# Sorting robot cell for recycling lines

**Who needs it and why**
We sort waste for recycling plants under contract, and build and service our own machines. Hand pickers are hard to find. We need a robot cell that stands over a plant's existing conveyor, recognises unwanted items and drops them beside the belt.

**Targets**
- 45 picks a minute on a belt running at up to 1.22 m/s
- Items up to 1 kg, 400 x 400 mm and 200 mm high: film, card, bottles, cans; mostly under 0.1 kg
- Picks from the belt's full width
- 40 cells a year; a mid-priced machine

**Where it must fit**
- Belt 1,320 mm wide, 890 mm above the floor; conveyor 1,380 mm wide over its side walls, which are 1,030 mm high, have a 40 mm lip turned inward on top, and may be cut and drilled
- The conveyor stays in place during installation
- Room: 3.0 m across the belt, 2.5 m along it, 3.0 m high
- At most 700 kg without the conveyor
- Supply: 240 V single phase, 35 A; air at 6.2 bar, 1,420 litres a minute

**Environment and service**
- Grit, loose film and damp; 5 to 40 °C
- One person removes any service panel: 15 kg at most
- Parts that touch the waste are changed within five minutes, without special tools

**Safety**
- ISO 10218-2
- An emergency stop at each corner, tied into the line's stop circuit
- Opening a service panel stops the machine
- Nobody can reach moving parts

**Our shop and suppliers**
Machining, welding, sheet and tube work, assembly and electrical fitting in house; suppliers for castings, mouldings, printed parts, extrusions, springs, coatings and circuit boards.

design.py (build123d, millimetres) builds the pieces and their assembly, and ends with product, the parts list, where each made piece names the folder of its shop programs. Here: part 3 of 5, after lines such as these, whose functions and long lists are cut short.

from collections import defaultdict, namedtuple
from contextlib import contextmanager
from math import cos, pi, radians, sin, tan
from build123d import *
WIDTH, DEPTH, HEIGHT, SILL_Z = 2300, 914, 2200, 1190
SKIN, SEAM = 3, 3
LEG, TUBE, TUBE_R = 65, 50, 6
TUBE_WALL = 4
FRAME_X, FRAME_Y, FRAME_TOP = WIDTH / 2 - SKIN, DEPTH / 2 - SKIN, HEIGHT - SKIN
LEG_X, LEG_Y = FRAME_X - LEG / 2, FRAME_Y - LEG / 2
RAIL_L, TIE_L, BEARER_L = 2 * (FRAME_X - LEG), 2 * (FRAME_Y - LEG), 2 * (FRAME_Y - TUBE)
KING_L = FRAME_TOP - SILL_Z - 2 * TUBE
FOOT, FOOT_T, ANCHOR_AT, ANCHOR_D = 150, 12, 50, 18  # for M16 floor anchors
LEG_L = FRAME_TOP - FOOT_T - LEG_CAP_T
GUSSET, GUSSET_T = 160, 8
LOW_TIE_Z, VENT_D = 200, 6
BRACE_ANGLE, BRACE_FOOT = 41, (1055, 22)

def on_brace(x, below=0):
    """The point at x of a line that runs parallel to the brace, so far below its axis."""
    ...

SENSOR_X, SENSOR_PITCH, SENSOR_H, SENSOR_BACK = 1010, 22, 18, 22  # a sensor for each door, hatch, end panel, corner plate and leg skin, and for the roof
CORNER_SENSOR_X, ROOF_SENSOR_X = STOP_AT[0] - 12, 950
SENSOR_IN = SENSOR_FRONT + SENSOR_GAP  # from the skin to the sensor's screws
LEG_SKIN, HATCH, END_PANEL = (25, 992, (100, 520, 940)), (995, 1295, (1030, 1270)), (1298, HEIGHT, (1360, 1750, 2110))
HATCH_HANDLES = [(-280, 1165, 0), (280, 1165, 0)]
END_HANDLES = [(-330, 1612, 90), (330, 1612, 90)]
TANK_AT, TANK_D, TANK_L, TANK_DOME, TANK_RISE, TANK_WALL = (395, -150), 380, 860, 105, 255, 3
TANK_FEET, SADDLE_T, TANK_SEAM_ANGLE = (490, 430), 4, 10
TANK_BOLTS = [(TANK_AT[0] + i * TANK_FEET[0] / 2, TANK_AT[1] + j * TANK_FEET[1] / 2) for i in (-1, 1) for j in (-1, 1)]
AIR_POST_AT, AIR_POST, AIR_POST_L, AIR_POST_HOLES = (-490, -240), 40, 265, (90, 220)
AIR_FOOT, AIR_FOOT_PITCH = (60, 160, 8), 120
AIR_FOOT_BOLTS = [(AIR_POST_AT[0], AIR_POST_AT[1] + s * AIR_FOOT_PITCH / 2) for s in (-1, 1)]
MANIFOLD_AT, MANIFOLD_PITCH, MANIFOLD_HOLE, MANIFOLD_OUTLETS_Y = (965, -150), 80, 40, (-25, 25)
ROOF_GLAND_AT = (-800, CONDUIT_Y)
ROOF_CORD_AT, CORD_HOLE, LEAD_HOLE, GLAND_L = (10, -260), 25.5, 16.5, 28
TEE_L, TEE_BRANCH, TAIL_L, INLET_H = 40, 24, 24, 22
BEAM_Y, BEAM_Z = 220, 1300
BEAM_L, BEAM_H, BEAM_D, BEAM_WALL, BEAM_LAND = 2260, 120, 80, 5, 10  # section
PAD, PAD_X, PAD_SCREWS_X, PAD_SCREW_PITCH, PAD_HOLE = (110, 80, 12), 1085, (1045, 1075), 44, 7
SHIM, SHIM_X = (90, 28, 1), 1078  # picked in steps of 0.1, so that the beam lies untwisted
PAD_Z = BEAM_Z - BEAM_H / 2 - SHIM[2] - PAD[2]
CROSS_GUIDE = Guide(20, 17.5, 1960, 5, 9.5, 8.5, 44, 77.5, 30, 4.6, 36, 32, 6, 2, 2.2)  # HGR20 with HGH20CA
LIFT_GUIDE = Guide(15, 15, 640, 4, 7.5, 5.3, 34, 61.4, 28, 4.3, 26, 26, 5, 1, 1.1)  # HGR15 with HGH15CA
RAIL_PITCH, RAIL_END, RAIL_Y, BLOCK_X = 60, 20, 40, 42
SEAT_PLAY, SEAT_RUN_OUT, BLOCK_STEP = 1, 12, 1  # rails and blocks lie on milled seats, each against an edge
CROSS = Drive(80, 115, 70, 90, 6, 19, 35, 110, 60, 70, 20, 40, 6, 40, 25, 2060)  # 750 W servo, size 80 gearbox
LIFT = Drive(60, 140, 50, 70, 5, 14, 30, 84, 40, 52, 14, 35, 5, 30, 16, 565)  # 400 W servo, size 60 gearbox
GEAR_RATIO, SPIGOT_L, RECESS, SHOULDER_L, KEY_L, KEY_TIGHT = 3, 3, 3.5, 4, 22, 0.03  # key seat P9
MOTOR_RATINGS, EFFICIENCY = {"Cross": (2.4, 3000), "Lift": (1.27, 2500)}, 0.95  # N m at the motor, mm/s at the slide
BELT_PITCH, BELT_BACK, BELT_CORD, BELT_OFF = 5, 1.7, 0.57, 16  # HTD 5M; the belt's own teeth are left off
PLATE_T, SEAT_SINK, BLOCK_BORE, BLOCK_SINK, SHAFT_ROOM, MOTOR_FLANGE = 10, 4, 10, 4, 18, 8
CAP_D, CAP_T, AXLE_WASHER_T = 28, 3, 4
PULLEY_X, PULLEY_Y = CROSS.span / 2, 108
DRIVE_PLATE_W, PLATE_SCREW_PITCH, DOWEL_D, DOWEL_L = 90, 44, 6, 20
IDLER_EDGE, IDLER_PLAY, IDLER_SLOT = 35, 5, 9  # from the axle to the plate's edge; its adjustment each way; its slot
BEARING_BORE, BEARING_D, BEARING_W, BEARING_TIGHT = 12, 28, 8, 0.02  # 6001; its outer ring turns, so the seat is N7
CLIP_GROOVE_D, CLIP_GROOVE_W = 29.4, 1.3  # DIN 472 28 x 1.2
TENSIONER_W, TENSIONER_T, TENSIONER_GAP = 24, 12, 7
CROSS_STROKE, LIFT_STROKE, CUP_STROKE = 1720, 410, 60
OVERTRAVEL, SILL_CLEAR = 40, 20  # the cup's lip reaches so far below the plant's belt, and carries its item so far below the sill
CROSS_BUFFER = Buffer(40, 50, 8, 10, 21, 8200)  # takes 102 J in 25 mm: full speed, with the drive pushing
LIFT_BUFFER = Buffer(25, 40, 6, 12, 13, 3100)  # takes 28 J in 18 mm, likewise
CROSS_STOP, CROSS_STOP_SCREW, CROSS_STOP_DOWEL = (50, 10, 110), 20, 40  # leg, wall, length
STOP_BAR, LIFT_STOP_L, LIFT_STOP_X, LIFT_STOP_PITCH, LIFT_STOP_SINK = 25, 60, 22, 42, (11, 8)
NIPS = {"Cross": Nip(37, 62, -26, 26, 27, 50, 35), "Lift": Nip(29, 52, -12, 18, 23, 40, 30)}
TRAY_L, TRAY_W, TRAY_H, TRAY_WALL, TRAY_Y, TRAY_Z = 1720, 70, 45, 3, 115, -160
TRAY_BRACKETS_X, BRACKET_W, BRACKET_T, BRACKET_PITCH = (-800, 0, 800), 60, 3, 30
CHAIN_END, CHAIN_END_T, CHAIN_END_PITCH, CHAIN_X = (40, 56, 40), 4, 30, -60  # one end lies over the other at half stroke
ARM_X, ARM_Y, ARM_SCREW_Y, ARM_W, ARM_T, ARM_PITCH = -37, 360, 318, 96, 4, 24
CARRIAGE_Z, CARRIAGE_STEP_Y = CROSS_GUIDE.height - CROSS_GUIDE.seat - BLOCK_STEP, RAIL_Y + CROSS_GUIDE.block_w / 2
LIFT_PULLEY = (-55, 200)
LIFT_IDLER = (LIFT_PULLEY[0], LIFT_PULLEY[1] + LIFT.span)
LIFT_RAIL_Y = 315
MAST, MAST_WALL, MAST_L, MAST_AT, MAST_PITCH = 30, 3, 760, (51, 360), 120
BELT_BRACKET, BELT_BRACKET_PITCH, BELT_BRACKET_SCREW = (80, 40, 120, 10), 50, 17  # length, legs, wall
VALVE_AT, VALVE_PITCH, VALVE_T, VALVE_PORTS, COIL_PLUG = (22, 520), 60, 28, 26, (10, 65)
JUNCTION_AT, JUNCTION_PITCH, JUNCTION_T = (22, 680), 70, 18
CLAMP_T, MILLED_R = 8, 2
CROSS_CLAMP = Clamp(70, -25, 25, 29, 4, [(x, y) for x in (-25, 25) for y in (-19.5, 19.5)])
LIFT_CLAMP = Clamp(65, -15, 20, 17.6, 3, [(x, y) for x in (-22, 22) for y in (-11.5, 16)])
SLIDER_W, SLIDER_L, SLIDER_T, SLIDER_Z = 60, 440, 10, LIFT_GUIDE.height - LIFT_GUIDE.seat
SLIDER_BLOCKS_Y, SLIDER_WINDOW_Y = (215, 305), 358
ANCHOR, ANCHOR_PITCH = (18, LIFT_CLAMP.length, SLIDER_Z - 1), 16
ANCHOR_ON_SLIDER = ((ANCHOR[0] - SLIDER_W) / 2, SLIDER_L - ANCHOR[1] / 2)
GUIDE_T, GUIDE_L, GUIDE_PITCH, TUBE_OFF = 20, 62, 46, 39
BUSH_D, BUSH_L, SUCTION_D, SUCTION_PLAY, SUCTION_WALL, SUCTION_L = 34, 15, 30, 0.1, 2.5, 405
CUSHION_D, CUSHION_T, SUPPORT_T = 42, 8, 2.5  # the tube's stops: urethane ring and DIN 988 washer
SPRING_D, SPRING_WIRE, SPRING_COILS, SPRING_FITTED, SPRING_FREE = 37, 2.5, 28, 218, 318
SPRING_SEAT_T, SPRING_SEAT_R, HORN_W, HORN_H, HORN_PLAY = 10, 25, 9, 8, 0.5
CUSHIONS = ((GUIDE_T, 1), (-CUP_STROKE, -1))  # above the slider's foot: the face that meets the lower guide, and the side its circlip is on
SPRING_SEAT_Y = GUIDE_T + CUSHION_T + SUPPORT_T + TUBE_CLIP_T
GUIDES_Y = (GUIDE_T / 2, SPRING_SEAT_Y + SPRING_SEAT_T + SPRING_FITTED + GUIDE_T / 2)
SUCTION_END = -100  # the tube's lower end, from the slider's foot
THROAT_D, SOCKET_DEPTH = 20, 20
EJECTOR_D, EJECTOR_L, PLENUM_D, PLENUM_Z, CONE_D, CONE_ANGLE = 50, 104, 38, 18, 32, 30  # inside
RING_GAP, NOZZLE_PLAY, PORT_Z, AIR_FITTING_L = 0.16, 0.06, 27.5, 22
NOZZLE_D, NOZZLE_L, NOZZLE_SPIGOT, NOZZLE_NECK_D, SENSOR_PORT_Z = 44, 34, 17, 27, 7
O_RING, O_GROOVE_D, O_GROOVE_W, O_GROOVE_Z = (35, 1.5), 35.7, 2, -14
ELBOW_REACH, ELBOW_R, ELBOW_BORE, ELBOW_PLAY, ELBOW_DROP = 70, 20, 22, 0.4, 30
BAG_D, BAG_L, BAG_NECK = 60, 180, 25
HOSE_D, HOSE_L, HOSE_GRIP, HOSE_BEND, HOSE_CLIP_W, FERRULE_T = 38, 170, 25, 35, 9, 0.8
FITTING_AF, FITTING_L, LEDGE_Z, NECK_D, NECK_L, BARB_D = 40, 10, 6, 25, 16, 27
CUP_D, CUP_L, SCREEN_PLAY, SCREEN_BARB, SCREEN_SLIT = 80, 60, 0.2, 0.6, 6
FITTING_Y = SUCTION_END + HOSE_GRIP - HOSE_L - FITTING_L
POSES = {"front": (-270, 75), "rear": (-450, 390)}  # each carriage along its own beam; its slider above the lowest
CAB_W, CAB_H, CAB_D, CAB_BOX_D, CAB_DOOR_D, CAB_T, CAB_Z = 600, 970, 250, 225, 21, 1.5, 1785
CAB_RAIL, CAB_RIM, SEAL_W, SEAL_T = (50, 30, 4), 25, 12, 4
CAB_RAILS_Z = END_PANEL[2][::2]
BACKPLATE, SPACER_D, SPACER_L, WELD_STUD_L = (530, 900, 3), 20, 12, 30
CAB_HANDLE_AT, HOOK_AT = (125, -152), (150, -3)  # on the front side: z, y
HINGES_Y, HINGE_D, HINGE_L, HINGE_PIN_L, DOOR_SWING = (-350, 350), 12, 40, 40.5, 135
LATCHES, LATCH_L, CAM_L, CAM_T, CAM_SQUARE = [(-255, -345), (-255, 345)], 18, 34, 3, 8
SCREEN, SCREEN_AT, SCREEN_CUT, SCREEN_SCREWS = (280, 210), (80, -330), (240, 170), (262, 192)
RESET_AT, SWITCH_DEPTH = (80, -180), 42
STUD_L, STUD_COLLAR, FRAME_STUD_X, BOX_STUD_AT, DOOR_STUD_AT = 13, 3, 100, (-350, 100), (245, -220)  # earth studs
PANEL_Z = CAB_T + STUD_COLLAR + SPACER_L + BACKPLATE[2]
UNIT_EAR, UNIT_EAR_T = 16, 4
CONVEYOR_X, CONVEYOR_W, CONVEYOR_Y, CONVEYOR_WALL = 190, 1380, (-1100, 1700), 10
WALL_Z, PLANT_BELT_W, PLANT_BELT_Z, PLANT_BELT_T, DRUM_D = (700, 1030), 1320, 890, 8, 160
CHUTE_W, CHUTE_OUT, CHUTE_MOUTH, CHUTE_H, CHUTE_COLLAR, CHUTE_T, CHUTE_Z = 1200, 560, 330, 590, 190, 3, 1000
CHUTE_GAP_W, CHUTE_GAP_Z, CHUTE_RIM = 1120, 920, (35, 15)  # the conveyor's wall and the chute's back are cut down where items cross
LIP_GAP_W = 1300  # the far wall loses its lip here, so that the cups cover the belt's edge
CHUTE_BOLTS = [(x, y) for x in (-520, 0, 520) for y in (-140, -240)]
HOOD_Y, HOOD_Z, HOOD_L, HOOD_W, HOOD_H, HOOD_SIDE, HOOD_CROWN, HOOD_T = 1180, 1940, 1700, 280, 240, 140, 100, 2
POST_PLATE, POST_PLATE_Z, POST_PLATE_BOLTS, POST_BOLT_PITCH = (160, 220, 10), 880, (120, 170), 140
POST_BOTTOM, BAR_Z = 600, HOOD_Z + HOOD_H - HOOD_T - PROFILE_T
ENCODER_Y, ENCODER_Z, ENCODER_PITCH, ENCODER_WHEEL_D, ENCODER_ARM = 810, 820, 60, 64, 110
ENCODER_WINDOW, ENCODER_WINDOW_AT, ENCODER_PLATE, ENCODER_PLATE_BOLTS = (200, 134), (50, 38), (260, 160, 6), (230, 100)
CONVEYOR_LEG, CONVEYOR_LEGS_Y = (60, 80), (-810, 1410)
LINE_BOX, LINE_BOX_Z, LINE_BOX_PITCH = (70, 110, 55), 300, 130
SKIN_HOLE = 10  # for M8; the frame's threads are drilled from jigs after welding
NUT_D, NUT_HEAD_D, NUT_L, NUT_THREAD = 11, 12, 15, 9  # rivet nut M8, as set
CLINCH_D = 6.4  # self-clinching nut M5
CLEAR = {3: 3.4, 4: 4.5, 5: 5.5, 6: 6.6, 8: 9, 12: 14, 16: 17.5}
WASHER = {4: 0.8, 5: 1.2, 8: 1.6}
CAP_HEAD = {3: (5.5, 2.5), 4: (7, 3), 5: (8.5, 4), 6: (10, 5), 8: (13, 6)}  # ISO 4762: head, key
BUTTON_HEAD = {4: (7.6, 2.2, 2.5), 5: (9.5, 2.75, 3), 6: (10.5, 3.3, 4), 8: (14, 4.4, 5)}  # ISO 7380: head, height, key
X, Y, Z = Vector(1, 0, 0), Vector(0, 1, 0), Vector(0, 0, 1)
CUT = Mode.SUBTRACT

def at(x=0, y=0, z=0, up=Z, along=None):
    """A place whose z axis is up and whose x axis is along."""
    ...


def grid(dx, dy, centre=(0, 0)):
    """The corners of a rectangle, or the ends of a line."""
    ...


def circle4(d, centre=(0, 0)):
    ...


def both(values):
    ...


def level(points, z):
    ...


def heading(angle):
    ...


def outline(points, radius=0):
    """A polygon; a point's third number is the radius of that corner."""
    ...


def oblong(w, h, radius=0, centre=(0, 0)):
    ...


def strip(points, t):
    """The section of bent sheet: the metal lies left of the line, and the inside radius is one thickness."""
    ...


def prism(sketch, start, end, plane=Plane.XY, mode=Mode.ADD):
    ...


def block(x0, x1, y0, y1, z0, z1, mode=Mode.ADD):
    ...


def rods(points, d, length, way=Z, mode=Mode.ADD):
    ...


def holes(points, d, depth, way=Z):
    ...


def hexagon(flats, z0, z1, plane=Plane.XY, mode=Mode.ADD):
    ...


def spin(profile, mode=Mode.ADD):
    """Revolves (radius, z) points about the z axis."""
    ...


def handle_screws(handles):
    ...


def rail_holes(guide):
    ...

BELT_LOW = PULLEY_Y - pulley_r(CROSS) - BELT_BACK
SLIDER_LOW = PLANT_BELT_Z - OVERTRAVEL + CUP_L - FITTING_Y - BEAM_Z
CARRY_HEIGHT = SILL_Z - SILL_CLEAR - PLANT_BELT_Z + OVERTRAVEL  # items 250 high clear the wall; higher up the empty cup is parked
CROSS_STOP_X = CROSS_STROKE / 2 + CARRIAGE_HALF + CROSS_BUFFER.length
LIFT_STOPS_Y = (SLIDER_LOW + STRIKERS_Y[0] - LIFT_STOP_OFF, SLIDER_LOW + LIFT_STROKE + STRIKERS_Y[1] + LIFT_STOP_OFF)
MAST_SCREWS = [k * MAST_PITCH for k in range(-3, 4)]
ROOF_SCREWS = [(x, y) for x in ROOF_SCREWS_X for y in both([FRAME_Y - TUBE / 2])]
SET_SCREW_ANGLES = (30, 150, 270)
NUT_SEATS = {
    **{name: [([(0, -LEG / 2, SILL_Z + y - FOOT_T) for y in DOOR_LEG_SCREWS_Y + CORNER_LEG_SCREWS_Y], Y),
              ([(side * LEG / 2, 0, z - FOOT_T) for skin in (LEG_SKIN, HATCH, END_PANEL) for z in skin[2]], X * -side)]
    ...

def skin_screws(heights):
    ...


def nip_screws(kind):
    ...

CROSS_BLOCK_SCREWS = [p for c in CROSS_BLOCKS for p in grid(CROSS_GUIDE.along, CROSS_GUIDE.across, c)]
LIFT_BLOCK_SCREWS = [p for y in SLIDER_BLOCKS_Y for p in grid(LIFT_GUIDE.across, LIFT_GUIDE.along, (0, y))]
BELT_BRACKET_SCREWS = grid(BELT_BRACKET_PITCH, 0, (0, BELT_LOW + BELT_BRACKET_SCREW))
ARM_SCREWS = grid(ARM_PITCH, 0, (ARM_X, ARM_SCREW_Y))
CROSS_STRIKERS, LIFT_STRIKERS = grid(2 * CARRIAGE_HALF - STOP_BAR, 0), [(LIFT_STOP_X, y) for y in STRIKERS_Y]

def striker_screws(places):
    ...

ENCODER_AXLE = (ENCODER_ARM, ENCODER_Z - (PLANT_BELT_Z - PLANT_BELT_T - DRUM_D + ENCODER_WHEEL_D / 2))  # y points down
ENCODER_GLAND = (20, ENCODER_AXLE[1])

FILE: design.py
ENCODER_BOLTS = grid(*ENCODER_PLATE_BOLTS, ENCODER_WINDOW_AT)


def make_encoder_plate():
    """Carries the encoder and covers its window."""
    w, h, t = ENCODER_PLATE
    with BuildPart() as plate:
        prism(oblong(w, h, 10, ENCODER_WINDOW_AT), 0, t)
        holes(ENCODER_BOLTS, SKIN_HOLE, t)
        holes(grid(ENCODER_PITCH, 0), 6, t)
        holes([ENCODER_GLAND], LEAD_HOLE, t)
    return plate.part


def make_belt_encoder():
    """Base, sprung arm and encoder; its plate is z = 0."""
    x, y = ENCODER_AXLE
    with BuildPart() as encoder:
        prism(oblong(ENCODER_PITCH + 20, 40, 5), 0, 6)
        rods([(0, 0)], 22, 40)
        with BuildSketch(Plane.XY.offset(40)):
            SlotCenterPoint((x / 2, y / 2), (x, y), 20)
        extrude(amount=8)
        rods([(x, y, 8)], 40, 32)
        holes([(x, y, 28)], 10.06, 20)
        holes(grid(ENCODER_PITCH, 0), CLEAR[6], 6)
    return encoder.part


def make_encoder_wheel():
    with BuildPart() as wheel:
        spin([(0, 28), (5, 28), (5, 50), (ENCODER_WHEEL_D / 2, 50, 2), (ENCODER_WHEEL_D / 2, 64, 2), (0, 64)])
    return wheel.part


# ================================================================ chute and the plant's conveyor
def chute_line():
    """The chute's outer side: out from the conveyor's wall, and down from the rim."""
    return [(CHUTE_MOUTH, -CHUTE_H), (CHUTE_OUT, -CHUTE_COLLAR), (CHUTE_OUT, 0)]


def make_chute_shell():
    half = CHUTE_W / 2
    with BuildPart() as shell:
        prism(strip([(-half, CHUTE_OUT), (-half, 0), (half, 0), (half, CHUTE_OUT)], CHUTE_T), 0, CHUTE_H, Plane.XZ)
        prism(outline([*chute_line()[:2], (CHUTE_OUT, -CHUTE_H)]), -half, half, Plane.ZY, CUT)
        prism(oblong(CHUTE_GAP_W, 2 * (CHUTE_Z - CHUTE_GAP_Z), 20), 0, CHUTE_T, mode=CUT)
        holes(CHUTE_BOLTS, CLEAR[8], CHUTE_T)
    return shell.part


def make_chute_rim():
    """Lies on the three free edges; y points out from the conveyor's wall."""
    half = [(CHUTE_W / 2 - CHUTE_T, CHUTE_OUT - CHUTE_T), (CHUTE_W / 2 - CHUTE_T, 2 * CHUTE_T), (CHUTE_W / 2 + CHUTE_RIM[0], 2 * CHUTE_T, 3),
            (CHUTE_W / 2 + CHUTE_RIM[0], CHUTE_OUT + CHUTE_RIM[1], 10)]
    with BuildPart() as rim:
        prism(outline(half + [(-x, *rest) for x, *rest in half[::-1]], 1), 0, CHUTE_T)
    return rim.part


def make_chute_slope():
    with BuildPart() as slope:
        prism(strip(chute_line(), CHUTE_T), CHUTE_T - CHUTE_W / 2, CHUTE_W / 2 - CHUTE_T, Plane.ZY)
    return slope.part


def conveyor_taps():
    """Place, direction and size of the holes that are tapped into it on site."""
    half = CONVEYOR_W / 2
    return [*(((-half, x, CHUTE_Z + y), X, 8) for x, y in CHUTE_BOLTS),
            *(((s * half, y, z), X * -s, 8) for s in (-1, 1) for y, z in grid(*POST_PLATE_BOLTS, (HOOD_Y, POST_PLATE_Z))),
            *(((half, ENCODER_Y + x, ENCODER_Z - y), -X, 8) for x, y in ENCODER_BOLTS),
            *(((-half, y, z), X, 6) for y, z in grid(0, LINE_BOX_PITCH, (CONVEYOR_LEGS_Y[1], LINE_BOX_Z)))]


def make_line_box():
    """Terminal box with a lid, a gland on top and two ears."""
    w, h, d = LINE_BOX
    with BuildPart() as box:
        prism(oblong(w - 4, h - 4, 5), 0, d - 8)
        prism(oblong(w, h, 6), d - 8, d)
        prism(oblong(24, LINE_BOX_PITCH + 20, 5), 0, UNIT_EAR_T)
        rods([(0, h / 2 - 2, d / 2)], 22, 2, Y)
        holes(grid(0, LINE_BOX_PITCH), CLEAR[6], UNIT_EAR_T)
    return box.part


DRUMS_Y, DRUM_Z = (CONVEYOR_Y[0] + 100, CONVEYOR_Y[1] - 100), PLANT_BELT_Z - PLANT_BELT_T - DRUM_D / 2


def make_conveyor():
    # A short length of the plant's line
    half = CONVEYOR_W / 2
    with BuildPart() as conveyor:
        block(half - CONVEYOR_WALL, half, *CONVEYOR_Y, *WALL_Z)
        block(half - 40, half, *CONVEYOR_Y, WALL_Z[1] - 6, WALL_Z[1])
        block(0, half, *DRUMS_Y, DRUM_Z + DRUM_D / 2 - 6, DRUM_Z + DRUM_D / 2 - 1)
        rods([(0, y, DRUM_Z) for y in DRUMS_Y], DRUM_D, half, X)
        for y in CONVEYOR_LEGS_Y:
            prism(oblong(*CONVEYOR_LEG, 0, (half - CONVEYOR_LEG[0] / 2, y)), 0, WALL_Z[0])
            block(0, half, y - 20, y + 20, 250, 290)
        mirror(about=Plane.YZ)
        block(-half, 0, -CHUTE_GAP_W / 2, CHUTE_GAP_W / 2, CHUTE_GAP_Z, WALL_Z[1], CUT)
        block(0, half - CONVEYOR_WALL, -LIP_GAP_W / 2, LIP_GAP_W / 2, WALL_Z[1] - 6, WALL_Z[1], CUT)
        window = oblong(*ENCODER_WINDOW, 8, (ENCODER_Y + ENCODER_WINDOW_AT[0], ENCODER_Z - ENCODER_WINDOW_AT[1]))
        prism(window, half - CONVEYOR_WALL, half, Plane.YZ, CUT)
        for point, way, d in conveyor_taps():
            holes([point], d, CONVEYOR_WALL, way)
    return conveyor.part


def make_conveyor_belt():
    with BuildPart() as belt:
        with BuildSketch(Plane.YZ):
            with Locations((sum(DRUMS_Y) / 2, DRUM_Z)):
                SlotCenterToCenter(DRUMS_Y[1] - DRUMS_Y[0], DRUM_D + 2 * PLANT_BELT_T)
                SlotCenterToCenter(DRUMS_Y[1] - DRUMS_Y[0], DRUM_D, mode=CUT)
        extrude(amount=PLANT_BELT_W / 2, both=True)
    return belt.part


# ================================================================ standard parts
def shank(d, length):
    return [(0, -length), (d / 2 - 0.5, -length), (d / 2, 0.5 - length), (d / 2, 0)]


def cap_screw(d, length):
    head, key = CAP_HEAD[d]
    with BuildPart() as screw:
        spin([*shank(d, length), (head / 2, 0), (head / 2, 0.9 * d), (head / 2 - 0.1 * d, d), (0, d)])
        hexagon(key, 0.45 * d, d, mode=CUT)
    return screw.part


def button_screw(d, length):
    head, h, key = BUTTON_HEAD[d]
    with BuildPart() as screw:
        spin([*shank(d, length), (head / 2, 0), (head / 2, 0.15 * h), (0.41 * head, 0.7 * h, h), (0.24 * head, h), (0, h)])
        hexagon(key, 0.4 * h, h, mode=CUT)
    return screw.part


def hex_screw(d, length, flats, h):
    with BuildPart() as screw:
        spin([*shank(d, length), (0, 0)])
        hexagon(flats, 0, h)
    return screw.part


def make_weld_stud():
    with BuildPart() as stud:
        rods([(0, 0)], 8, WELD_STUD_L)
        chamfer(stud.edges().group_by(Axis.Z)[-1], 0.8)
        rods([(0, 0)], SPACER_D, STUD_COLLAR)
    return stud.part


def set_screw(d, length):
    with BuildPart() as screw:
        spin([*shank(d, length), (0, 0)])
        hexagon(d / 2, -2.3, 0, mode=CUT)
    return screw.part


def nut(d, flats, h, collar=0):
    with BuildPart() as body:
        hexagon(flats, 0, h)
        if collar:
            rods([(0, 0, h)], flats - 0.5, collar)
        holes([(0, 0)], d, h + collar)
    return body.part


def make_rivet_nut():
    """As set: its small head lies flush, and its shank is upset behind the wall."""
    r, head, back, thread = NUT_D / 2, NUT_HEAD_D / 2, -TUBE_WALL, NUT_THREAD - NUT_L
    with BuildPart() as body:
        spin([(4.4, 0), (head, 0), (r, r - head), (r, back), (r + 1.5, back), (r + 1.5, back - 2), (r, back - 2), (r, -NUT_L),
              (4, -NUT_L), (4, thread), (4.4, thread)])
    return body.part


def make_clinch_nut():
    with BuildPart() as body:
        spin([(2.5, -0.9), (CLINCH_D / 2, -0.9), (CLINCH_D / 2, 0), (4.35, 0), (4.35, 2), (2.5, 2)])
    return body.part


def make_earth_stud():
    with BuildPart() as stud:
        spin([(0, 0), (6, 0), (6, STUD_COLLAR), (2.5, STUD_COLLAR), (2.5, STUD_L), (0, STUD_L)])
    return stud.part


def bearing_ring(bore, d):
    with BuildPart() as ring:
        spin([(bore / 2, 0), (d / 2, 0), (d / 2, BEARING_W), (bore / 2, BEARING_W)])
        chamfer(ring.edges().filter_by(GeomType.CIRCLE), 0.3)
    return ring.part


def make_circlip():
    with BuildPart() as clip:
        rods([(0, 0)], CLIP_GROOVE_D, 1.2)
        holes([(0, 0)], 24.5, 1.2)
        block(0, CLIP_GROOVE_D, -3, 3, 0, 1.2, CUT)
    return clip.part


def make_dowel():
    with BuildPart() as dowel:
        rods([(0, 0)], DOWEL_D, DOWEL_L)
        chamfer(dowel.edges().filter_by(GeomType.CIRCLE), 0.6)
    return dowel.part


# ================================================================ fitting: where each copy stands, and in which order
PLACES, BODIES, JOINS, BENCHES = defaultdict(list), defaultdict(list, frame=[]), [], [[]]
JOINTS, STOPS, COUPLES, DRIVES, SPRINGS, TOOLS, FLOWS, LOADS, CABLES = ([] for _ in range(9))


def point(place, *p):
    return (place * Pos(*p)).position


def toward(place, way):
    return point(place, way) - place.position


def new_copy(name, place, body):
    PLACES[name].append(place)
    BODIES[body].append(f"{name}-{len(PLACES[name])}")
    return BODIES[body][-1]


def put_all(name, places, way=Z, travel=60, body="frame", out=None, **how):
    """One step; way is the side that the copies come from, in the first one's own axes, and out leads on from there to the open."""
    copies = [new_copy(name, place, body) for place in places]
    if out:
        how = {"path": [toward(places[0], way) * travel, out]}
    BENCHES[-1].append({"put": copies, **(how or {"from": toward(places[0], way), "travel": travel})})
    return copies


def put(name, place, *args, **how):
    return put_all(name, [place], *args, **how)[0]


def put_unit(parts, place, way=Z, travel=60):
    """The parts of one bought unit, each with its body."""
    copies = [new_copy(name, place, body) for name, body in parts.items()]
    BENCHES[-1].append({"put": copies, "from": toward(place, way), "travel": travel})
    return copies


def fasten(name, place, points, up=Z, body="frame", travel=30, out=None):
    return put_all(name, [place * at(*p, up=up) for p in points], Z, travel, body, out)


def join(kind, copy, *others):
    JOINS.extend([copy, other, kind] for other in others)


@contextmanager
def aside(name, way=Z, travel=100, **how):
    """What is put within is built on a bench, and then fitted as one."""
    BENCHES.append([])
    yield
    steps = BENCHES.pop()
    BENCHES[-1] += [{"group": name, "steps": steps}, {"put": ["@" + name], **(how or {"from": way, "travel": travel})}]


def joint(name, kind, on, moves, place, axis=Z, **more):
    JOINTS.append({"name": name, "type": kind, "on": on, "moves": moves, "at": place.position, "axis": toward(place, axis), **more})


def hands(face, z, t):
    """A flat piece on the right of a face, and turned over on the left."""
    return [face * Pos(0, 0, z), face * Pos(0, 0, z + t) * Rot(0, 180, 0)]


def handed(points, side, z):
    return [(side * x, y, z) for x, y in points]


TURNS = [Rot(0, 0, 0), Rot(0, 0, 180)]
FACES = [turn * at(0, -FRAME_Y, SILL_Z, up=-Y) for turn in TURNS]

ENDS = [turn * at(FRAME_X, up=X) for turn in TURNS]
PICKERS = {name: turn * at(0, -BEAM_Y, BEAM_Z, up=-Y) for name, turn in zip(POSES, TURNS)}
ROOF = Pos(0, 0, HEIGHT)
TANK = ROOF * Pos(*TANK_AT)
AIR_UNIT_PLACE = ROOF * Pos(*AIR_POST_AT, AIR_FOOT[2]) * Pos(-AIR_POST / 2, 0)
CABINET = ENDS[1] * Pos(0, CAB_Z, SKIN + CAB_RAIL[1])
PANEL = CABINET * Pos(0, 0, PANEL_Z)
FRAME_EARTH = ENDS[1] * at(FRAME_STUD_X, FRAME_TOP - TUBE / 2, -TUBE, up=-Z)
BOX_EARTH = CABINET * at(CAB_W / 2 - CAB_T, *BOX_STUD_AT, up=-X)
DOOR_EARTH = CABINET * at(*DOOR_STUD_AT, CAB_D - CAB_T, up=-Z)
HOOK = CABINET * at(CAB_W / 2, *HOOK_AT[::-1], up=X, along=-Z)
GUN = HOOK * Pos(0, -4, 68)
CONVEYOR = Pos(CONVEYOR_X, 0)
HOOD = CONVEYOR * Pos(0, HOOD_Y)
UNDER_BAR = HOOD * at(0, 0, BAR_Z, up=-Z)
ENCODER = CONVEYOR * at(CONVEYOR_W / 2, ENCODER_Y, ENCODER_Z, up=-X)
LINE_BOX_PLACE = CONVEYOR * at(-CONVEYOR_W / 2, CONVEYOR_LEGS_Y[1], LINE_BOX_Z, up=-X, along=-Y)


def set_rivet_nuts(*names):
    for name in names:
        for k, place in enumerate(PLACES[name], 1):
            for points, way in NUT_SEATS[name]:
                if name != "Brace" or toward(place, way).Y * place.position.Y < 0:  # a brace's inner holes stay open as vents
                    for rivet in fasten("Rivet nut", place, points, -way):
                        join("stake", rivet, f"{name}-{k}")


def fit_earth(place, host, body="frame", out=None):
    join("weld", fasten("Earth stud", place, [(0, 0, 0)], body=body, out=out)[0], host)
    fasten("Earth lug", place, [(0, 0, STUD_COLLAR)], body=body, out=out)
    fasten("Lock nut M5", place, [(0, 0, STUD_COLLAR + 1)], body=body, out=out)


def weld_frame():
    """MIG fillet welds throughout: two trusses, then what ties them. The rivet nuts' seats are drilled after welding, the nuts set after coating."""
    legs, rails, mid = [], [], -TUBE / 2
    for turn, face in zip(TURNS, FACES):
        for name, side in (("Leg right", 1), ("Leg left", -1)):
            foot = put("Foot", turn * Pos(side * LEG_X, -LEG_Y) * Rot(0, 0, 45 + 45 * side))
            legs.append(put(name, turn * Pos(side * LEG_X, -LEG_Y, FOOT_T)))
            join("weld", legs[-1], foot, put("Leg cap", turn * Pos(side * LEG_X, -LEG_Y, FOOT_T + LEG_L)))
        sill = put("Sill", face * at(-RAIL_L / 2, TUBE / 2, mid, up=X, along=Z), X, 100)
        rails.append(put("Top rail", face * at(-RAIL_L / 2, 1.5 * TUBE + KING_L, mid, up=X, along=Z), X, 100))
        king = put("King post", face * at(0, TUBE, mid, up=Y, along=Z), X, 100)
        for member in (sill, rails[-1]):
            join("weld", member, *legs[-2:], king)
        for side, hand in zip((1, -1), hands(face, -GUSSET_T, GUSSET_T)):
            down = heading(side * (90 - BRACE_ANGLE) - 90)
            brace = put("Brace", face * at(side * TUBE / 2, on_brace(TUBE / 2)[1], mid, up=down, along=Z.cross(down) * side), Y * side, 100)
            join("weld", brace, king, sill)
            join("weld", put("Gusset", hand * Pos(TUBE / 2, TUBE), Z * side), king, sill)
    for turn, end, pair in zip(TURNS, ENDS, (legs[::3], legs[1:3])):
        ties = put_all("End tie", [end * at(-TIE_L / 2, z, mid, up=X, along=Z) for z in (LOW_TIE_Z, PAD_Z + mid, FRAME_TOP + mid)], X, 100)
        for tie in ties:
            join("weld", tie, *pair)
        join("weld", ties[1], *put_all("Beam pad", [turn * Pos(PAD_X, y, PAD_Z) for y in both([BEAM_Y - BEAM_D / 2])]))
    for x in sorted({x for x, _ in TANK_BOLTS + AIR_FOOT_BOLTS}):
        join("weld", put("Roof bearer", at(x, -BEARER_L / 2, FRAME_TOP + mid, up=Y, along=Z), X, 100), *rails)
    fit_earth(FRAME_EARTH, ties[-1])
    set_rivet_nuts("Leg right", "Leg left", "Sill", "Top rail", "Brace", "Roof bearer")


def fit_drive(axis, kind, drive, seat, body):
    """Gearbox and motor behind a plate, the pulley in front. Gives the pulley."""
    rotor, output, m = f"{axis} rotor", f"{axis} pulley", f"M{drive.screw}"
    _, carrier, sun = put_unit({f"{kind} gearbox": body, f"{kind} gearbox output": output, f"{kind} gearbox input": rotor}, seat, -Z)
    fasten(f"Button screw {m}x16", seat, level(circle4(drive.box_circle), PLATE_T - SEAT_SINK), body=body)
    motor = put_unit({f"{kind} motor": body, f"{kind} motor rotor": rotor}, seat * Pos(0, 0, -drive.box_l), -Z)
    join("clamp", sun, motor[1])
    fasten(f"Cap screw {m}x20", seat, level(circle4(drive.circle), -drive.box_l - MOTOR_FLANGE), -Z, body, drive.motor_l + 20)
    join("press", put(f"{kind} key", seat, X, 10, output), carrier)
    pulley = put(f"{kind} pulley", seat, body=output)
    put("Shaft cap", seat * Pos(0, 0, drive.out_l + 1), body=output)
    fasten(f"Cap screw {m}x16", seat, [(0, 0, drive.out_l + 1 + CAP_T)], body=output)
    for name in (output, rotor):
        joint(name, "hinge", body, name, seat)
    COUPLES.append({"follows": rotor, "drive": output, "ratio": GEAR_RATIO, "between": [sun, carrier], "unit": True})
    torque, speed = MOTOR_RATINGS[kind]
    force = round(torque * GEAR_RATIO * EFFICIENCY * 2000 * pi / (drive.teeth * BELT_PITCH))
    DRIVES.append({"joint": axis, "by": motor, "rated": force, "peak": 3 * force, "speed": speed, "brake": drive is LIFT})
    return pulley


def fit_idler(axis, kind, seat, body):
    """Idler, bearings and axle in front of a plate, the tensioner behind. Gives the idler."""
    name, middle = f"{axis} idler", seat * Pos(0, 0, PLATE_T + BELT_OFF)
    with aside(name, toward(seat, Z)):
        roller = put(f"{kind} idler", middle, body=name)
        for z in (-BEARING_W, 0):
            join("press", put_unit({"Bearing outer ring": name, "Bearing inner ring": body}, middle * Pos(0, 0, z))[0], roller)
        join("snap", put("Circlip", middle * Pos(0, 0, BEARING_W), body=name), roller)
        put("Idler axle", seat * Pos(0, 0, PLATE_T), -Z, body=body)
    put("Tensioner", seat, -Z, 30, body)
    fasten("Axle washer", middle, [(0, 0, BEARING_W)], body=body)
    fasten("Cap screw M8x50", middle, [(0, 0, BEARING_W + AXLE_WASHER_T)], body=body, travel=60)
    fasten("Nut M6", seat, [(IDLER_EDGE + TENSIONER_GAP + TENSIONER_T, 0, PLATE_T / 2)], X, body)
    fasten("Jack screw", seat, [(IDLER_EDGE + 30, 0, PLATE_T / 2)], X, body, 40)
    joint(name, "hinge", body, name, middle)
    return roller


def fit_belt(axis, kind, drive, place, body, pulley, roller, clamp):
    # An open belt, threaded round both wheels, with six teeth of each end in the clamp; drawn closed
    # Each strand is tensioned to the drive's peak force: 1290 N on the cross gearbox's shaft, 910 N on the lift's.
    belt = put(f"{kind} belt", place * Pos(0, 0, PLATE_T + BELT_OFF), body=body, in_place="wound")
    COUPLES.append({"follows": f"{axis} pulley", "drive": axis, "ratio": 360 / (drive.teeth * BELT_PITCH), "between": [pulley, clamp], "belt": belt})
    COUPLES.append({"follows": f"{axis} idler", "drive": f"{axis} pulley", "between": [roller, pulley], "belt": belt})
    nip = NIPS[kind]
    for hand, (x, side) in enumerate(((0, 1), (drive.span, -1))):
        wheel = place * Pos(x, 0, PLATE_T)
        put(f"{kind} nip guard", hands(wheel, 0, nip.height)[hand], Z * side, body=body)
        fasten("Washer M4", wheel, handed(nip_screws(kind), side, nip.height), body=body)
        fasten(f"Cap screw M4x{nip.screw_l}", wheel, handed(nip_screws(kind), side, nip.height + WASHER[4]), body=body, travel=45)


def fit_dowels(place, points, host, up=Z, body="frame"):
    """Each point is a dowel's inner end."""
    for dowel in fasten("Dowel", place, points, up, body, 45):
        join("press", dowel, host)


def fit_rail(kind, guide, screw, place, body):
    """Pressed against its seat's edge while the screws are tightened from the middle outward."""
    rail = put(f"{kind} rail", place, body=body)
    fasten(screw, place, [(x, 0, guide.rail_h - guide.bore_depth) for x in rail_holes(guide)], body=body)
    for cap in fasten(f"{kind} rail cap", place, [(x, 0, guide.rail_h) for x in rail_holes(guide)], body=body):
        join("press", cap, rail)


def fit_buffer(kind, size, place, stop, body):
    LOADS.append({"on": stop, "newtons": size.newtons, "way": toward(place, -Z), "at": place.position})
    return put(f"{kind} buffer", place, travel=size.stud_l + 2, body=body)


def fit_cross_stop(place, beam):
    """Gives the buffer."""
    stop = put("Cross stop", place, Y)
    fit_dowels(place, [(CROSS_STOP_DOWEL, -BEAM_LAND, z) for z in both([RAIL_Y])], beam, Y)
    fasten("Cap screw M8x20", place, [(CROSS_STOP_SCREW, CROSS_STOP[1], z) for z in both([RAIL_Y])], Y)
    return fit_buffer("Cross", CROSS_BUFFER, place * at(0, CROSS_BUFFER.height, up=-X), stop, "frame")


def fit_lift_stop(place, plate, body):
    """Gives the buffer."""
    stop = put("Lift stop", place, body=body)
    fit_dowels(place, level(grid(0, LIFT_STOP_PITCH / 2), 2 - PLATE_T), plate, body=body)
    fasten("Cap screw M6x25", place, level(grid(0, LIFT_STOP_PITCH), STOP_BAR - LIFT_STOP_SINK[1]), body=body, travel=40)
    return fit_buffer("Lift", LIFT_BUFFER, place * at(-STOP_BAR / 2, 0, LIFT_BUFFER.height, up=-X), stop, body)


def fit_strikers(back, places, t, body):
    """Behind a plate of that thickness."""
    strikers = put_all("Striker", [back * Pos(*p) for p in places], -Z, 30, body)
    for p, striker in zip(places, strikers):
        fit_dowels(back, [(*p, t - DOWEL_L)], striker, body=body)
    fasten("Cap screw M5x20", back, level(striker_screws(places), t), body=body)
    return strikers


def slide(name, on, moves, place, axis, low, stroke, meeting, **more):
    joint(name, "slide", on, moves, place, axis, range=[low, low + stroke], **more)
    STOPS.extend({"joint": name, "at": value, "between": list(pair)} for value, pair in zip((low, low + stroke), meeting))


def picker_places(side):
    """The beam's face, the backs of carriage and slider, the suction tube at the slider's foot, and the ejector's middle."""
    (x, rise), beam = POSES[side], PICKERS[side]
    carriage = beam * Pos(x, 0, CARRIAGE_Z)
    slider = carriage * Pos(0, SLIDER_LOW + rise, PLATE_T + SLIDER_Z)
    head = slider * at(0, 0, SLIDER_T + TUBE_OFF, up=Y)
    return beam, carriage, slider, head, head * Pos(0, 0, SUCTION_END + SUCTION_L - SOCKET_DEPTH + NOZZLE_L + EJECTOR_L / 2)


def build_picker(side, number):
    """Every screw of a picker that has no lock nut is set with medium threadlocker, which also seals the sensors' threads."""
    beam, carriage, slider, _, _ = picker_places(side)
    cross, lift, car, ram = f"{side} cross", f"{side} lift", f"{side} carriage", f"{side} slider"
    front, back = carriage * Pos(0, 0, PLATE_T), beam * Pos(0, 0, -BEAM_D)

    # Beam, rails and cross drive
    body = put("Beam", beam * Pos(0, 0, -BEAM_D / 2))
    for y in both([RAIL_Y]):
        fit_rail("Cross", CROSS_GUIDE, "Cap screw M5x20", beam * Pos(0, y, -CROSS_GUIDE.seat), "frame")
    for x in both([BLOCK_X]):
        put_all("Cross block", [carriage * Pos(x, y, BLOCK_STEP - CROSS_GUIDE.height) for y in both([RAIL_Y])], X, CROSS_GUIDE.length, car)
    cross_buffers = [fit_cross_stop(beam * at(s * CROSS_STOP_X, up=Y * -s, along=X * s), body) for s in (-1, 1)]
    drive_end, idler_end = (back * Pos(x, 0, -PLATE_T) for x in both([PULLEY_X]))
    for name, place in (("Drive plate", drive_end), ("Idler plate", idler_end)):
        put(name, place, -Z)
        fasten("Cap screw M6x20", place, grid(PLATE_SCREW_PITCH, 2 * RAIL_Y), -Z)
    fit_dowels(drive_end, level(grid(0, 2 * RAIL_Y), DOWEL_L), body, -Z)
    cross_wheels = fit_drive(cross, "Cross", CROSS, drive_end * Pos(0, PULLEY_Y), "frame"), fit_idler(cross, "Cross", idler_end * Pos(0, PULLEY_Y), "frame")

    # Carriage
    with aside(car, toward(carriage, Z)):
        plate = put("Carriage plate", carriage, body=car)
        strikers = fit_strikers(carriage * Pos(0, 0, BLOCK_STEP), CROSS_STRIKERS, PLATE_T - BLOCK_STEP, car)
    fasten("Button screw M5x10", front, level(CROSS_BLOCK_SCREWS, -BLOCK_SINK), body=car)
    put("Belt bracket", carriage * at(0, BELT_LOW - BELT_BRACKET[3], up=X, along=-Z), X, body=car)
    fasten("Cap screw M6x20", carriage, level(BELT_BRACKET_SCREWS, -BELT_BRACKET[3]), -Z, car)
    fit_belt(cross, "Cross", CROSS, drive_end * Pos(0, PULLEY_Y), "frame", *cross_wheels, f"Cross belt clamp-{number}")
    clamp = carriage * at(0, BELT_LOW, BELT_OFF - BEAM_D - CARRIAGE_Z, up=-Y)
    put("Cross belt clamp", clamp, -Z, 20, car)
    fasten("Cap screw M4x16", clamp, level(CROSS_CLAMP.screws, -CLAMP_T), -Z, car)
    raised = {lift: CARRY_HEIGHT - POSES[side][1]}  # the item crosses the conveyor's wall, but stays below sill and carriage
    slide(cross, "frame", car, carriage, X, -CROSS_STROKE / 2 - POSES[side][0], CROSS_STROKE, zip(strikers, cross_buffers), after=raised)

    # Mast and lift drive
    upright = Rot(0, 0, 90)
    mast, rail = front * Pos(*MAST_AT) * upright, front * Pos(0, LIFT_RAIL_Y, -LIFT_GUIDE.seat) * upright
    put("Mast", mast, body=car)
    fasten("Cap screw M5x12", mast, [(x, 0, MAST_WALL) for x in MAST_SCREWS], body=car, travel=45)
    fit_rail("Lift", LIFT_GUIDE, "Cap screw M4x16", rail, car)
    for y in SLIDER_BLOCKS_Y:
        put("Lift block", slider * Pos(0, y, -LIFT_GUIDE.height) * upright, X, LIFT_GUIDE.length + 150, ram)
    lift_buffers = [fit_lift_stop(front * at(LIFT_STOP_X, y, along=Y * s), plate, car) for y, s in zip(LIFT_STOPS_Y, (-1, 1))]
    lift_wheels = fit_drive(lift, "Lift", LIFT, carriage * Pos(*LIFT_PULLEY), car), fit_idler(lift, "Lift", carriage * Pos(*LIFT_IDLER) * upright, car)
    fit_belt(lift, "Lift", LIFT, carriage * Pos(*LIFT_PULLEY) * upright, car, *lift_wheels, f"Lift belt clamp-{number}")

    # Slider
    with aside(ram, toward(slider, Z)):
        put("Slider plate", slider, body=ram)
        put("Belt anchor", slider * Pos(*ANCHOR_ON_SLIDER), -Z, body=ram)
        fasten("Cap screw M4x20", slider, level(grid(0, ANCHOR_PITCH, ANCHOR_ON_SLIDER), SLIDER_T), body=ram)
        strikers = fit_strikers(slider, LIFT_STRIKERS, SLIDER_T, ram)
    fasten("Cap screw M4x14", slider, level(LIFT_BLOCK_SCREWS, SLIDER_T), body=ram)
    clamp = slider * at(-SLIDER_W / 2, ANCHOR_ON_SLIDER[1], BELT_OFF - SLIDER_Z, up=X)
    put("Lift belt clamp", clamp, -Z, 15, ram)
    fasten("Cap screw M3x16", clamp, level(LIFT_CLAMP.screws, -CLAMP_T), -Z, ram, 18)
    slide(lift, car, ram, slider, Y, -POSES[side][1], LIFT_STROKE, zip(strikers, lift_buffers))

    # Valve, tray and the ends of the energy chain
    put("Picker valve", carriage * at(*VALVE_AT, up=-Z, along=-X), body=car)
    fasten("Cap screw M4x35", carriage, level(grid(0, VALVE_PITCH, VALVE_AT), -VALVE_T), -Z, car, 40)
    put("Junction box", carriage * at(*JUNCTION_AT, up=-Z, along=-X), body=car)
    fasten("Cap screw M4x25", carriage, level(grid(0, JUNCTION_PITCH, JUNCTION_AT), -JUNCTION_T), -Z, car)
    put("Chain arm", carriage * Pos(ARM_X, ARM_Y), -Z, body=car)
    fasten("Cap screw M5x12", carriage, level(ARM_SCREWS, -ARM_T), -Z, car)
    for k, x in enumerate(TRAY_BRACKETS_X, 1):
        with aside(f"{side} tray bracket {k}", toward(back, -Z)):
            bracket = put("Tray bracket", back * Pos(x, 0), -Z)
            for clinched in fasten("Clinch nut", beam, level(grid(BRACKET_PITCH, 0, (x, TRAY_Y - BRACKET_T)), TRAY_Z), -Y):
                join("press", clinched, bracket)
    fasten("Button screw M6x12", back, [(*p, -BRACKET_T) for x in TRAY_BRACKETS_X for p in grid(BRACKET_PITCH, 0, (x, -RAIL_Y))], -Z)
    tray = beam * at(0, TRAY_Y, TRAY_Z, up=Y)
    put("Tray", tray, Y, 150)
    fasten("Button screw M5x10", tray, [(*p, TRAY_WALL) for x in TRAY_BRACKETS_X for p in grid(BRACKET_PITCH, 0, (x, 0))], travel=20)
    for place, under, on in ((tray * Pos(CHAIN_X, 0, TRAY_WALL), TRAY_WALL, "frame"), (carriage * at(CHAIN_X, ARM_Y, TRAY_Z - CARRIAGE_Z, up=Y), ARM_T, car)):
        put("Chain end", place, body=on)
        fasten("Button screw M5x16", place, level(grid(0, CHAIN_END_PITCH), CHAIN_END_T), body=on)
        fasten("Lock nut M5", place, level(grid(0, CHAIN_END_PITCH), -under), -Z, on)


def fit_set_screws(place, z, body, length, play, angles=SET_SCREW_ANGLES):
    for angle in angles:
        fasten(f"Set screw M5x{length}", place, [heading(angle) * ((SUCTION_D - play) / 2 + length) + Z * z], heading(angle), body, 12)


def fit_guide(name, place, way, body):
    with aside(name, way, SUCTION_L / 2):
        guide = put("Tube guide", place, body=body)
        join("press", put("Bush", place * Pos(0, 0, GUIDE_T - BUSH_L), body=body), guide)
        fit_dowels(place, [(0, DOWEL_L / 2 - TUBE_OFF, GUIDE_T / 2)], guide, -Y, body)
    return guide


def fit_plunger(side, head):
    """The tube with its two cushioned stops, its spring and its guides. Gives the tube, and what meets at each end of its stroke."""
    ram, plunger, facing = f"{side} slider", f"{side} plunger", head * Rot(0, 0, 180)
    tube, cushions = put("Suction tube", head * Pos(0, 0, SUCTION_END), body=plunger), []
    stack = [("Cushion", 0, "press"), ("Support washer", CUSHION_T, None), ("Tube circlip", CUSHION_T + SUPPORT_T, "snap")]
    for y, s in CUSHIONS:  # all are threaded on from below
        for name, z, kind in stack[::-s]:
            copy = put(name, head * at(0, 0, y + s * z, up=Z * s), Z * -s, SUCTION_L / 2, plunger)
            if kind:
                join(kind, copy, tube)
            if name == "Cushion":
                cushions.append(copy)
        if s > 0:
            guide = fit_guide(f"{side} lower guide", facing, -Z, ram)
    put("Spring seat", facing * Pos(0, 0, SPRING_SEAT_Y), travel=SUCTION_L, body=plunger)
    fit_set_screws(facing, SPRING_SEAT_Y + SPRING_SEAT_T / 2, plunger, 10, SUCTION_PLAY, [90])
    seat = head * Pos(0, 0, SPRING_SEAT_Y + SPRING_SEAT_T)
    spring = put("Cup spring", seat, travel=SUCTION_L, body=ram)
    SPRINGS.append({"copy": spring, "from": [ram, point(seat, 0, 0, SPRING_FITTED)], "to": [plunger, seat.position]})
    fit_guide(f"{side} upper guide", facing * Pos(0, 0, GUIDES_Y[1] - GUIDE_T / 2), Z, ram)
    return tube, [[cushion, guide] for cushion in cushions]


def fit_ejector(side, ejector):
    """The upper nozzle blows, the lower one sucks. Gives a point in the exhaust."""
    plunger, screw_z = f"{side} plunger", NOZZLE_L - SOCKET_DEPTH / 2
    upper, lower = (ejector * at(0, 0, s * EJECTOR_L / 2, up=Z * s) for s in (1, -1))
    with aside(f"{side} ejector"):
        LOADS.append({"in": put("Ejector body", ejector, body=plunger), "bar": 6.2})
        for name, place in (("upper", upper), ("lower", lower)):
            with aside(f"{side} {name} nozzle", toward(place, Z)):
                put("Ring nozzle", place, body=plunger)
                put("O-ring", place * Pos(0, 0, O_GROOVE_Z), -Z, body=plunger)
        for place in (upper, lower):
            fasten("Pressure sensor", place, [(-NOZZLE_D / 2, 0, SENSOR_PORT_Z)], -X, plunger)
        fasten("Air fitting", ejector, [(-EJECTOR_D / 2, 0, z) for z in both([PORT_Z])], -X, plunger)
    fit_set_screws(lower, screw_z, plunger, 8, SUCTION_PLAY)
    elbow = put("Exhaust elbow", upper * Pos(0, 0, NOZZLE_L), body=plunger)
    fit_set_screws(upper, screw_z, plunger, 8, ELBOW_PLAY)
    mouth = upper * Pos(ELBOW_REACH, 0, NOZZLE_L - ELBOW_DROP + BAG_NECK)
    with aside(f"{side} bag", -Z, 2 * BAG_NECK):
        bag = put("Filter bag", mouth, body=plunger)
        join("clamp", put("Hose clip", mouth * Pos(0, 0, -BAG_NECK / 2), body=plunger), bag)
    join("clamp", bag, elbow)
    return mouth.position


def fit_neck(side, head, tube):
    """A soft hose carries the cup: it lets the cup go 90 along with the belt, and gives way to a knock."""
    plunger, tip, end = f"{side} plunger", f"{side} tip", head * Pos(0, 0, FITTING_Y)
    with aside(f"{side} neck", -Z, 2 * HOSE_GRIP):
        fitting = put("Cup fitting", end, body=tip)
        ferrule = put("Ferrule", end * Pos(0, 0, FITTING_L), body=tip)
        hose = put("Hose neck", end * Pos(0, 0, FITTING_L + FERRULE_T), body=plunger)
        join("crimp", ferrule, fitting, hose)
        join("crimp", hose, fitting)
        join("clamp", put("Hose clip", head * Pos(0, 0, SUCTION_END + HOSE_GRIP / 2), body=plunger), hose)
    join("clamp", hose, tube)
    cup = put("Suction cup", end, -Z, body=tip)
    join("snap", cup, fitting)
    join("snap", put("Cup screen", end * Pos(0, 0, -NECK_L), -Z, 70, tip), fitting)
    joint(f"{side} neck", "hinge", plunger, tip, Pos(point(end, 0, 0, FITTING_L + HOSE_L / 2)), -X, range=both([HOSE_BEND]), flexes=hose,
          after={f"{side} lift": 2 * OVERTRAVEL - POSES[side][1]})
    # The cup holds 66 N: the rated 1 kg asks 40 N of it going up at 30 m/s2, and 50 N going across at 20 m/s2.
    # The controller lifts heavy items at 20 and moves them across at 10 m/s2, which asks 30 N each.
    TOOLS.append({"on": cup, "at": point(end, 0, 0, -CUP_L), "payload_kg": 1})


def fit_head(side):
    """Built on its tube, which lines up both bushes; lowered through the open roof and set on two dowels."""
    _, _, slider, head, ejector = picker_places(side)
    ram, plunger = f"{side} slider", f"{side} plunger"
    with aside(f"{side} head", path=[toward(slider, Z) * 12, Z * (HEIGHT - PLANT_BELT_Z)]):
        tube, stops = fit_plunger(side, head)
        exhaust = fit_ejector(side, ejector)
        slide(f"{side} cup", ram, plunger, head, Z, 0, CUP_STROKE, stops)
        fit_neck(side, head, tube)
    fasten("Cap screw M5x70", slider, [(*p, SLIDER_T + GUIDE_L) for y in GUIDES_Y for p in grid(GUIDE_PITCH, 0, (0, y))], body=ram, travel=75)
    FLOWS.append({"of": "air", "bar": 0.15, "in": point(head, 0, 0, FITTING_Y + 10 - CUP_L), "out": exhaust, "bore": 5})


def fit_pickers():
    under, rows = -BEAM_H / 2 - SHIM[2], [z - BEAM_D / 2 for z in both([PAD_SCREW_PITCH / 2])]
    for number, (side, beam) in enumerate(PICKERS.items(), 1):
        put_all("Beam shim", [beam * at(s * SHIM_X, under, z, up=Y, along=X * s) for s in (-1, 1) for z in rows])
        with aside(f"{side} picker", path=[Z * 12, toward(beam, -X) * (WIDTH + 100)]):
            build_picker(side, number)
        fasten("Cap screw M6x25", beam, [(x, under - PAD[2], z) for x in both(PAD_SCREWS_X) for z in rows], -Y)
        fit_head(side)


def fit_gland(kind, place, wall, out=None):
    put(f"{kind} gland", place)
    put(f"{kind} gland nut", place * at(0, 0, -wall, up=-Z), travel=30, out=out)


def fit_roof():
    fit_sensor(Pos(0, 0, FRAME_TOP), ROOF_SENSOR_X, FRAME_Y - TUBE)
    with aside("roof"):
        put("Roof", ROOF * Pos(0, 0, -SKIN))
        put("Dump valve", ROOF * Pos(*MANIFOLD_AT, -SKIN), -Z)
        fasten("Button screw M6x12", ROOF, grid(0, MANIFOLD_PITCH, MANIFOLD_AT))
        fasten("Hose tail", ROOF, [(*MANIFOLD_AT, INLET_H - SKIN)])
        fit_gland("Conduit", ROOF * Pos(*ROOF_GLAND_AT), SKIN)
        fit_gland("Cord", ROOF * Pos(*ROOF_CORD_AT), SKIN)
    fasten("Button screw M8x20", ROOF, ROOF_SCREWS)
    fasten("Hex screw M16x30", ROOF, grid(2 * LEG_X, 2 * LEG_Y))
    with aside("tank"):
        put("Air tank", TANK)
        for name, side in (("Tank tee", -1), ("Hose tail", 1)):
            fasten(name, TANK, [(side * (TANK_L / 2 + 14), 0, TANK_RISE)], X * side)
        fasten("Relief valve", TANK, [(0, 0, TANK_RISE + TANK_D / 2 + 12)])
        fasten("Drain cock", TANK, [(0, 0, TANK_RISE - TANK_D / 2 - 12)], -Z)
    fasten("Washer M8", ROOF, level(TANK_BOLTS, SADDLE_T))
    fasten("Button screw M8x25", ROOF, level(TANK_BOLTS, SADDLE_T + WASHER[8]))
    with aside("air post"):
        foot = put("Air post foot", ROOF * Pos(*AIR_POST_AT))
        join("weld", put("Air post", ROOF * Pos(*AIR_POST_AT, AIR_FOOT[2])), foot)
    fasten("Button screw M8x30", ROOF, level(AIR_FOOT_BOLTS, AIR_FOOT[2]))
    put("Air unit", AIR_UNIT_PLACE, -X, 30)
    fasten("Cap screw M6x16", AIR_UNIT_PLACE, [(TUBE_WALL, 0, z) for z in AIR_POST_HOLES], X, travel=60)


def fit_handles(place, handles, wall=SKIN, out=None):
    """On a sheet whose outer face is z = 0, screwed from behind."""
    put_all("Handle", [place * Pos(x, y) * Rot(0, 0, angle) for x, y, angle in handles])
    fasten("Button screw M6x12", place, level(handle_screws(handles), -wall), -Z, travel=45, out=out)


def fit_sensor(face, x, y):
    """Under a tube of the frame, facing the skin."""
    sensor = face * at(x, y, -SENSOR_IN, up=-Y, along=-X)
    put("Door sensor", sensor, travel=30)
    fasten("Cap screw M4x25", sensor, level(grid(SENSOR_PITCH, 0), SENSOR_H))


def fit_ends():
    fit_sensor(ENDS[0], 0, FRAME_TOP - TUBE)
    for k, end in enumerate(ENDS):
        fit_sensor(end, 0, PAD_Z - TUBE)
        fit_sensor(end, 0, LOW_TIE_Z - TUBE / 2)
        outside = end * Pos(0, 0, SKIN)
        upper = ("Cabinet panel", END_PANEL, []) if k else ("End panel", END_PANEL, END_HANDLES)
        for name, (bottom, _, heights), handles in (("Leg skin", LEG_SKIN, []), ("Hatch", HATCH, HATCH_HANDLES), upper):
            if handles:
                with aside(f"{name.lower()} {k + 1}", toward(end, Z)):
                    put(name, end * Pos(0, bottom))
                    fit_handles(outside, handles)
            else:
                put(name, end * Pos(0, bottom))
            fasten("Button screw M8x20", outside, skin_screws([z for z in heights if not (k and z in CAB_RAILS_Z)]))


def fit_cabinet_door(rim, pins):
    door, cams = CABINET * Pos(0, 0, CAB_D), []
    join("glue", put("Cabinet seal", CABINET * Pos(0, 0, CAB_BOX_D + CAB_T)), rim)
    with aside("cabinet door", path=[Z * (HINGE_PIN_L + 1), -Y * 16, -X * 100]):
        leaf = put("Cabinet door", door * Rot(180, 0, 0), body="cabinet door")
        join("weld", leaf, *put_all("Hinge socket", pins, X, body="cabinet door"))
        fit_earth(DOOR_EARTH, leaf, "cabinet door")
        put_unit({"Touch screen": "cabinet door", "Screen glass": "cabinet door"}, door * Pos(*SCREEN_AT))
        fasten("Button screw M4x8", door, level(grid(*SCREEN_SCREWS, SCREEN_AT), -CAB_T), -Z, "cabinet door")
        put_unit({"Reset switch": "cabinet door", "Reset button": "cabinet door"}, door * Pos(*RESET_AT))
        fasten("Panel nut", door, [(*RESET_AT, -CAB_T)], -Z, "cabinet door", 50)
        for k, p in enumerate(LATCHES, 1):
            latch, name = door * Pos(*p), f"latch {k}"
            put_unit({"Latch housing": "cabinet door", "Latch insert": name}, latch)
            fasten("Panel nut", latch, [(0, 0, -CAB_T)], -Z, "cabinet door")
            cams.append(put("Latch cam", latch * Pos(0, 0, CAB_BOX_D - CAB_D), -Z, body=name))
            fasten("Button screw M6x12", latch, [(0, 0, CAB_BOX_D - CAB_D - CAM_T)], -Z, name)
    for pin in pins:  # without a tool the door doesn't lift off
        fasten("Washer M4", pin, [(0, 0, HINGE_PIN_L)])
        fasten("Button screw M4x8", pin, [(0, 0, HINGE_PIN_L + WASHER[4])])
    joint("cabinet door", "hinge", "frame", "cabinet door", pins[0], range=[0, DOOR_SWING], after={"latch 1": 90, "latch 2": 90})
    for k, (p, cam) in enumerate(zip(LATCHES, cams), 1):
        joint(f"latch {k}", "hinge", "cabinet door", f"latch {k}", door * Pos(*p), range=[0, 90], holds_by=[cam, rim])
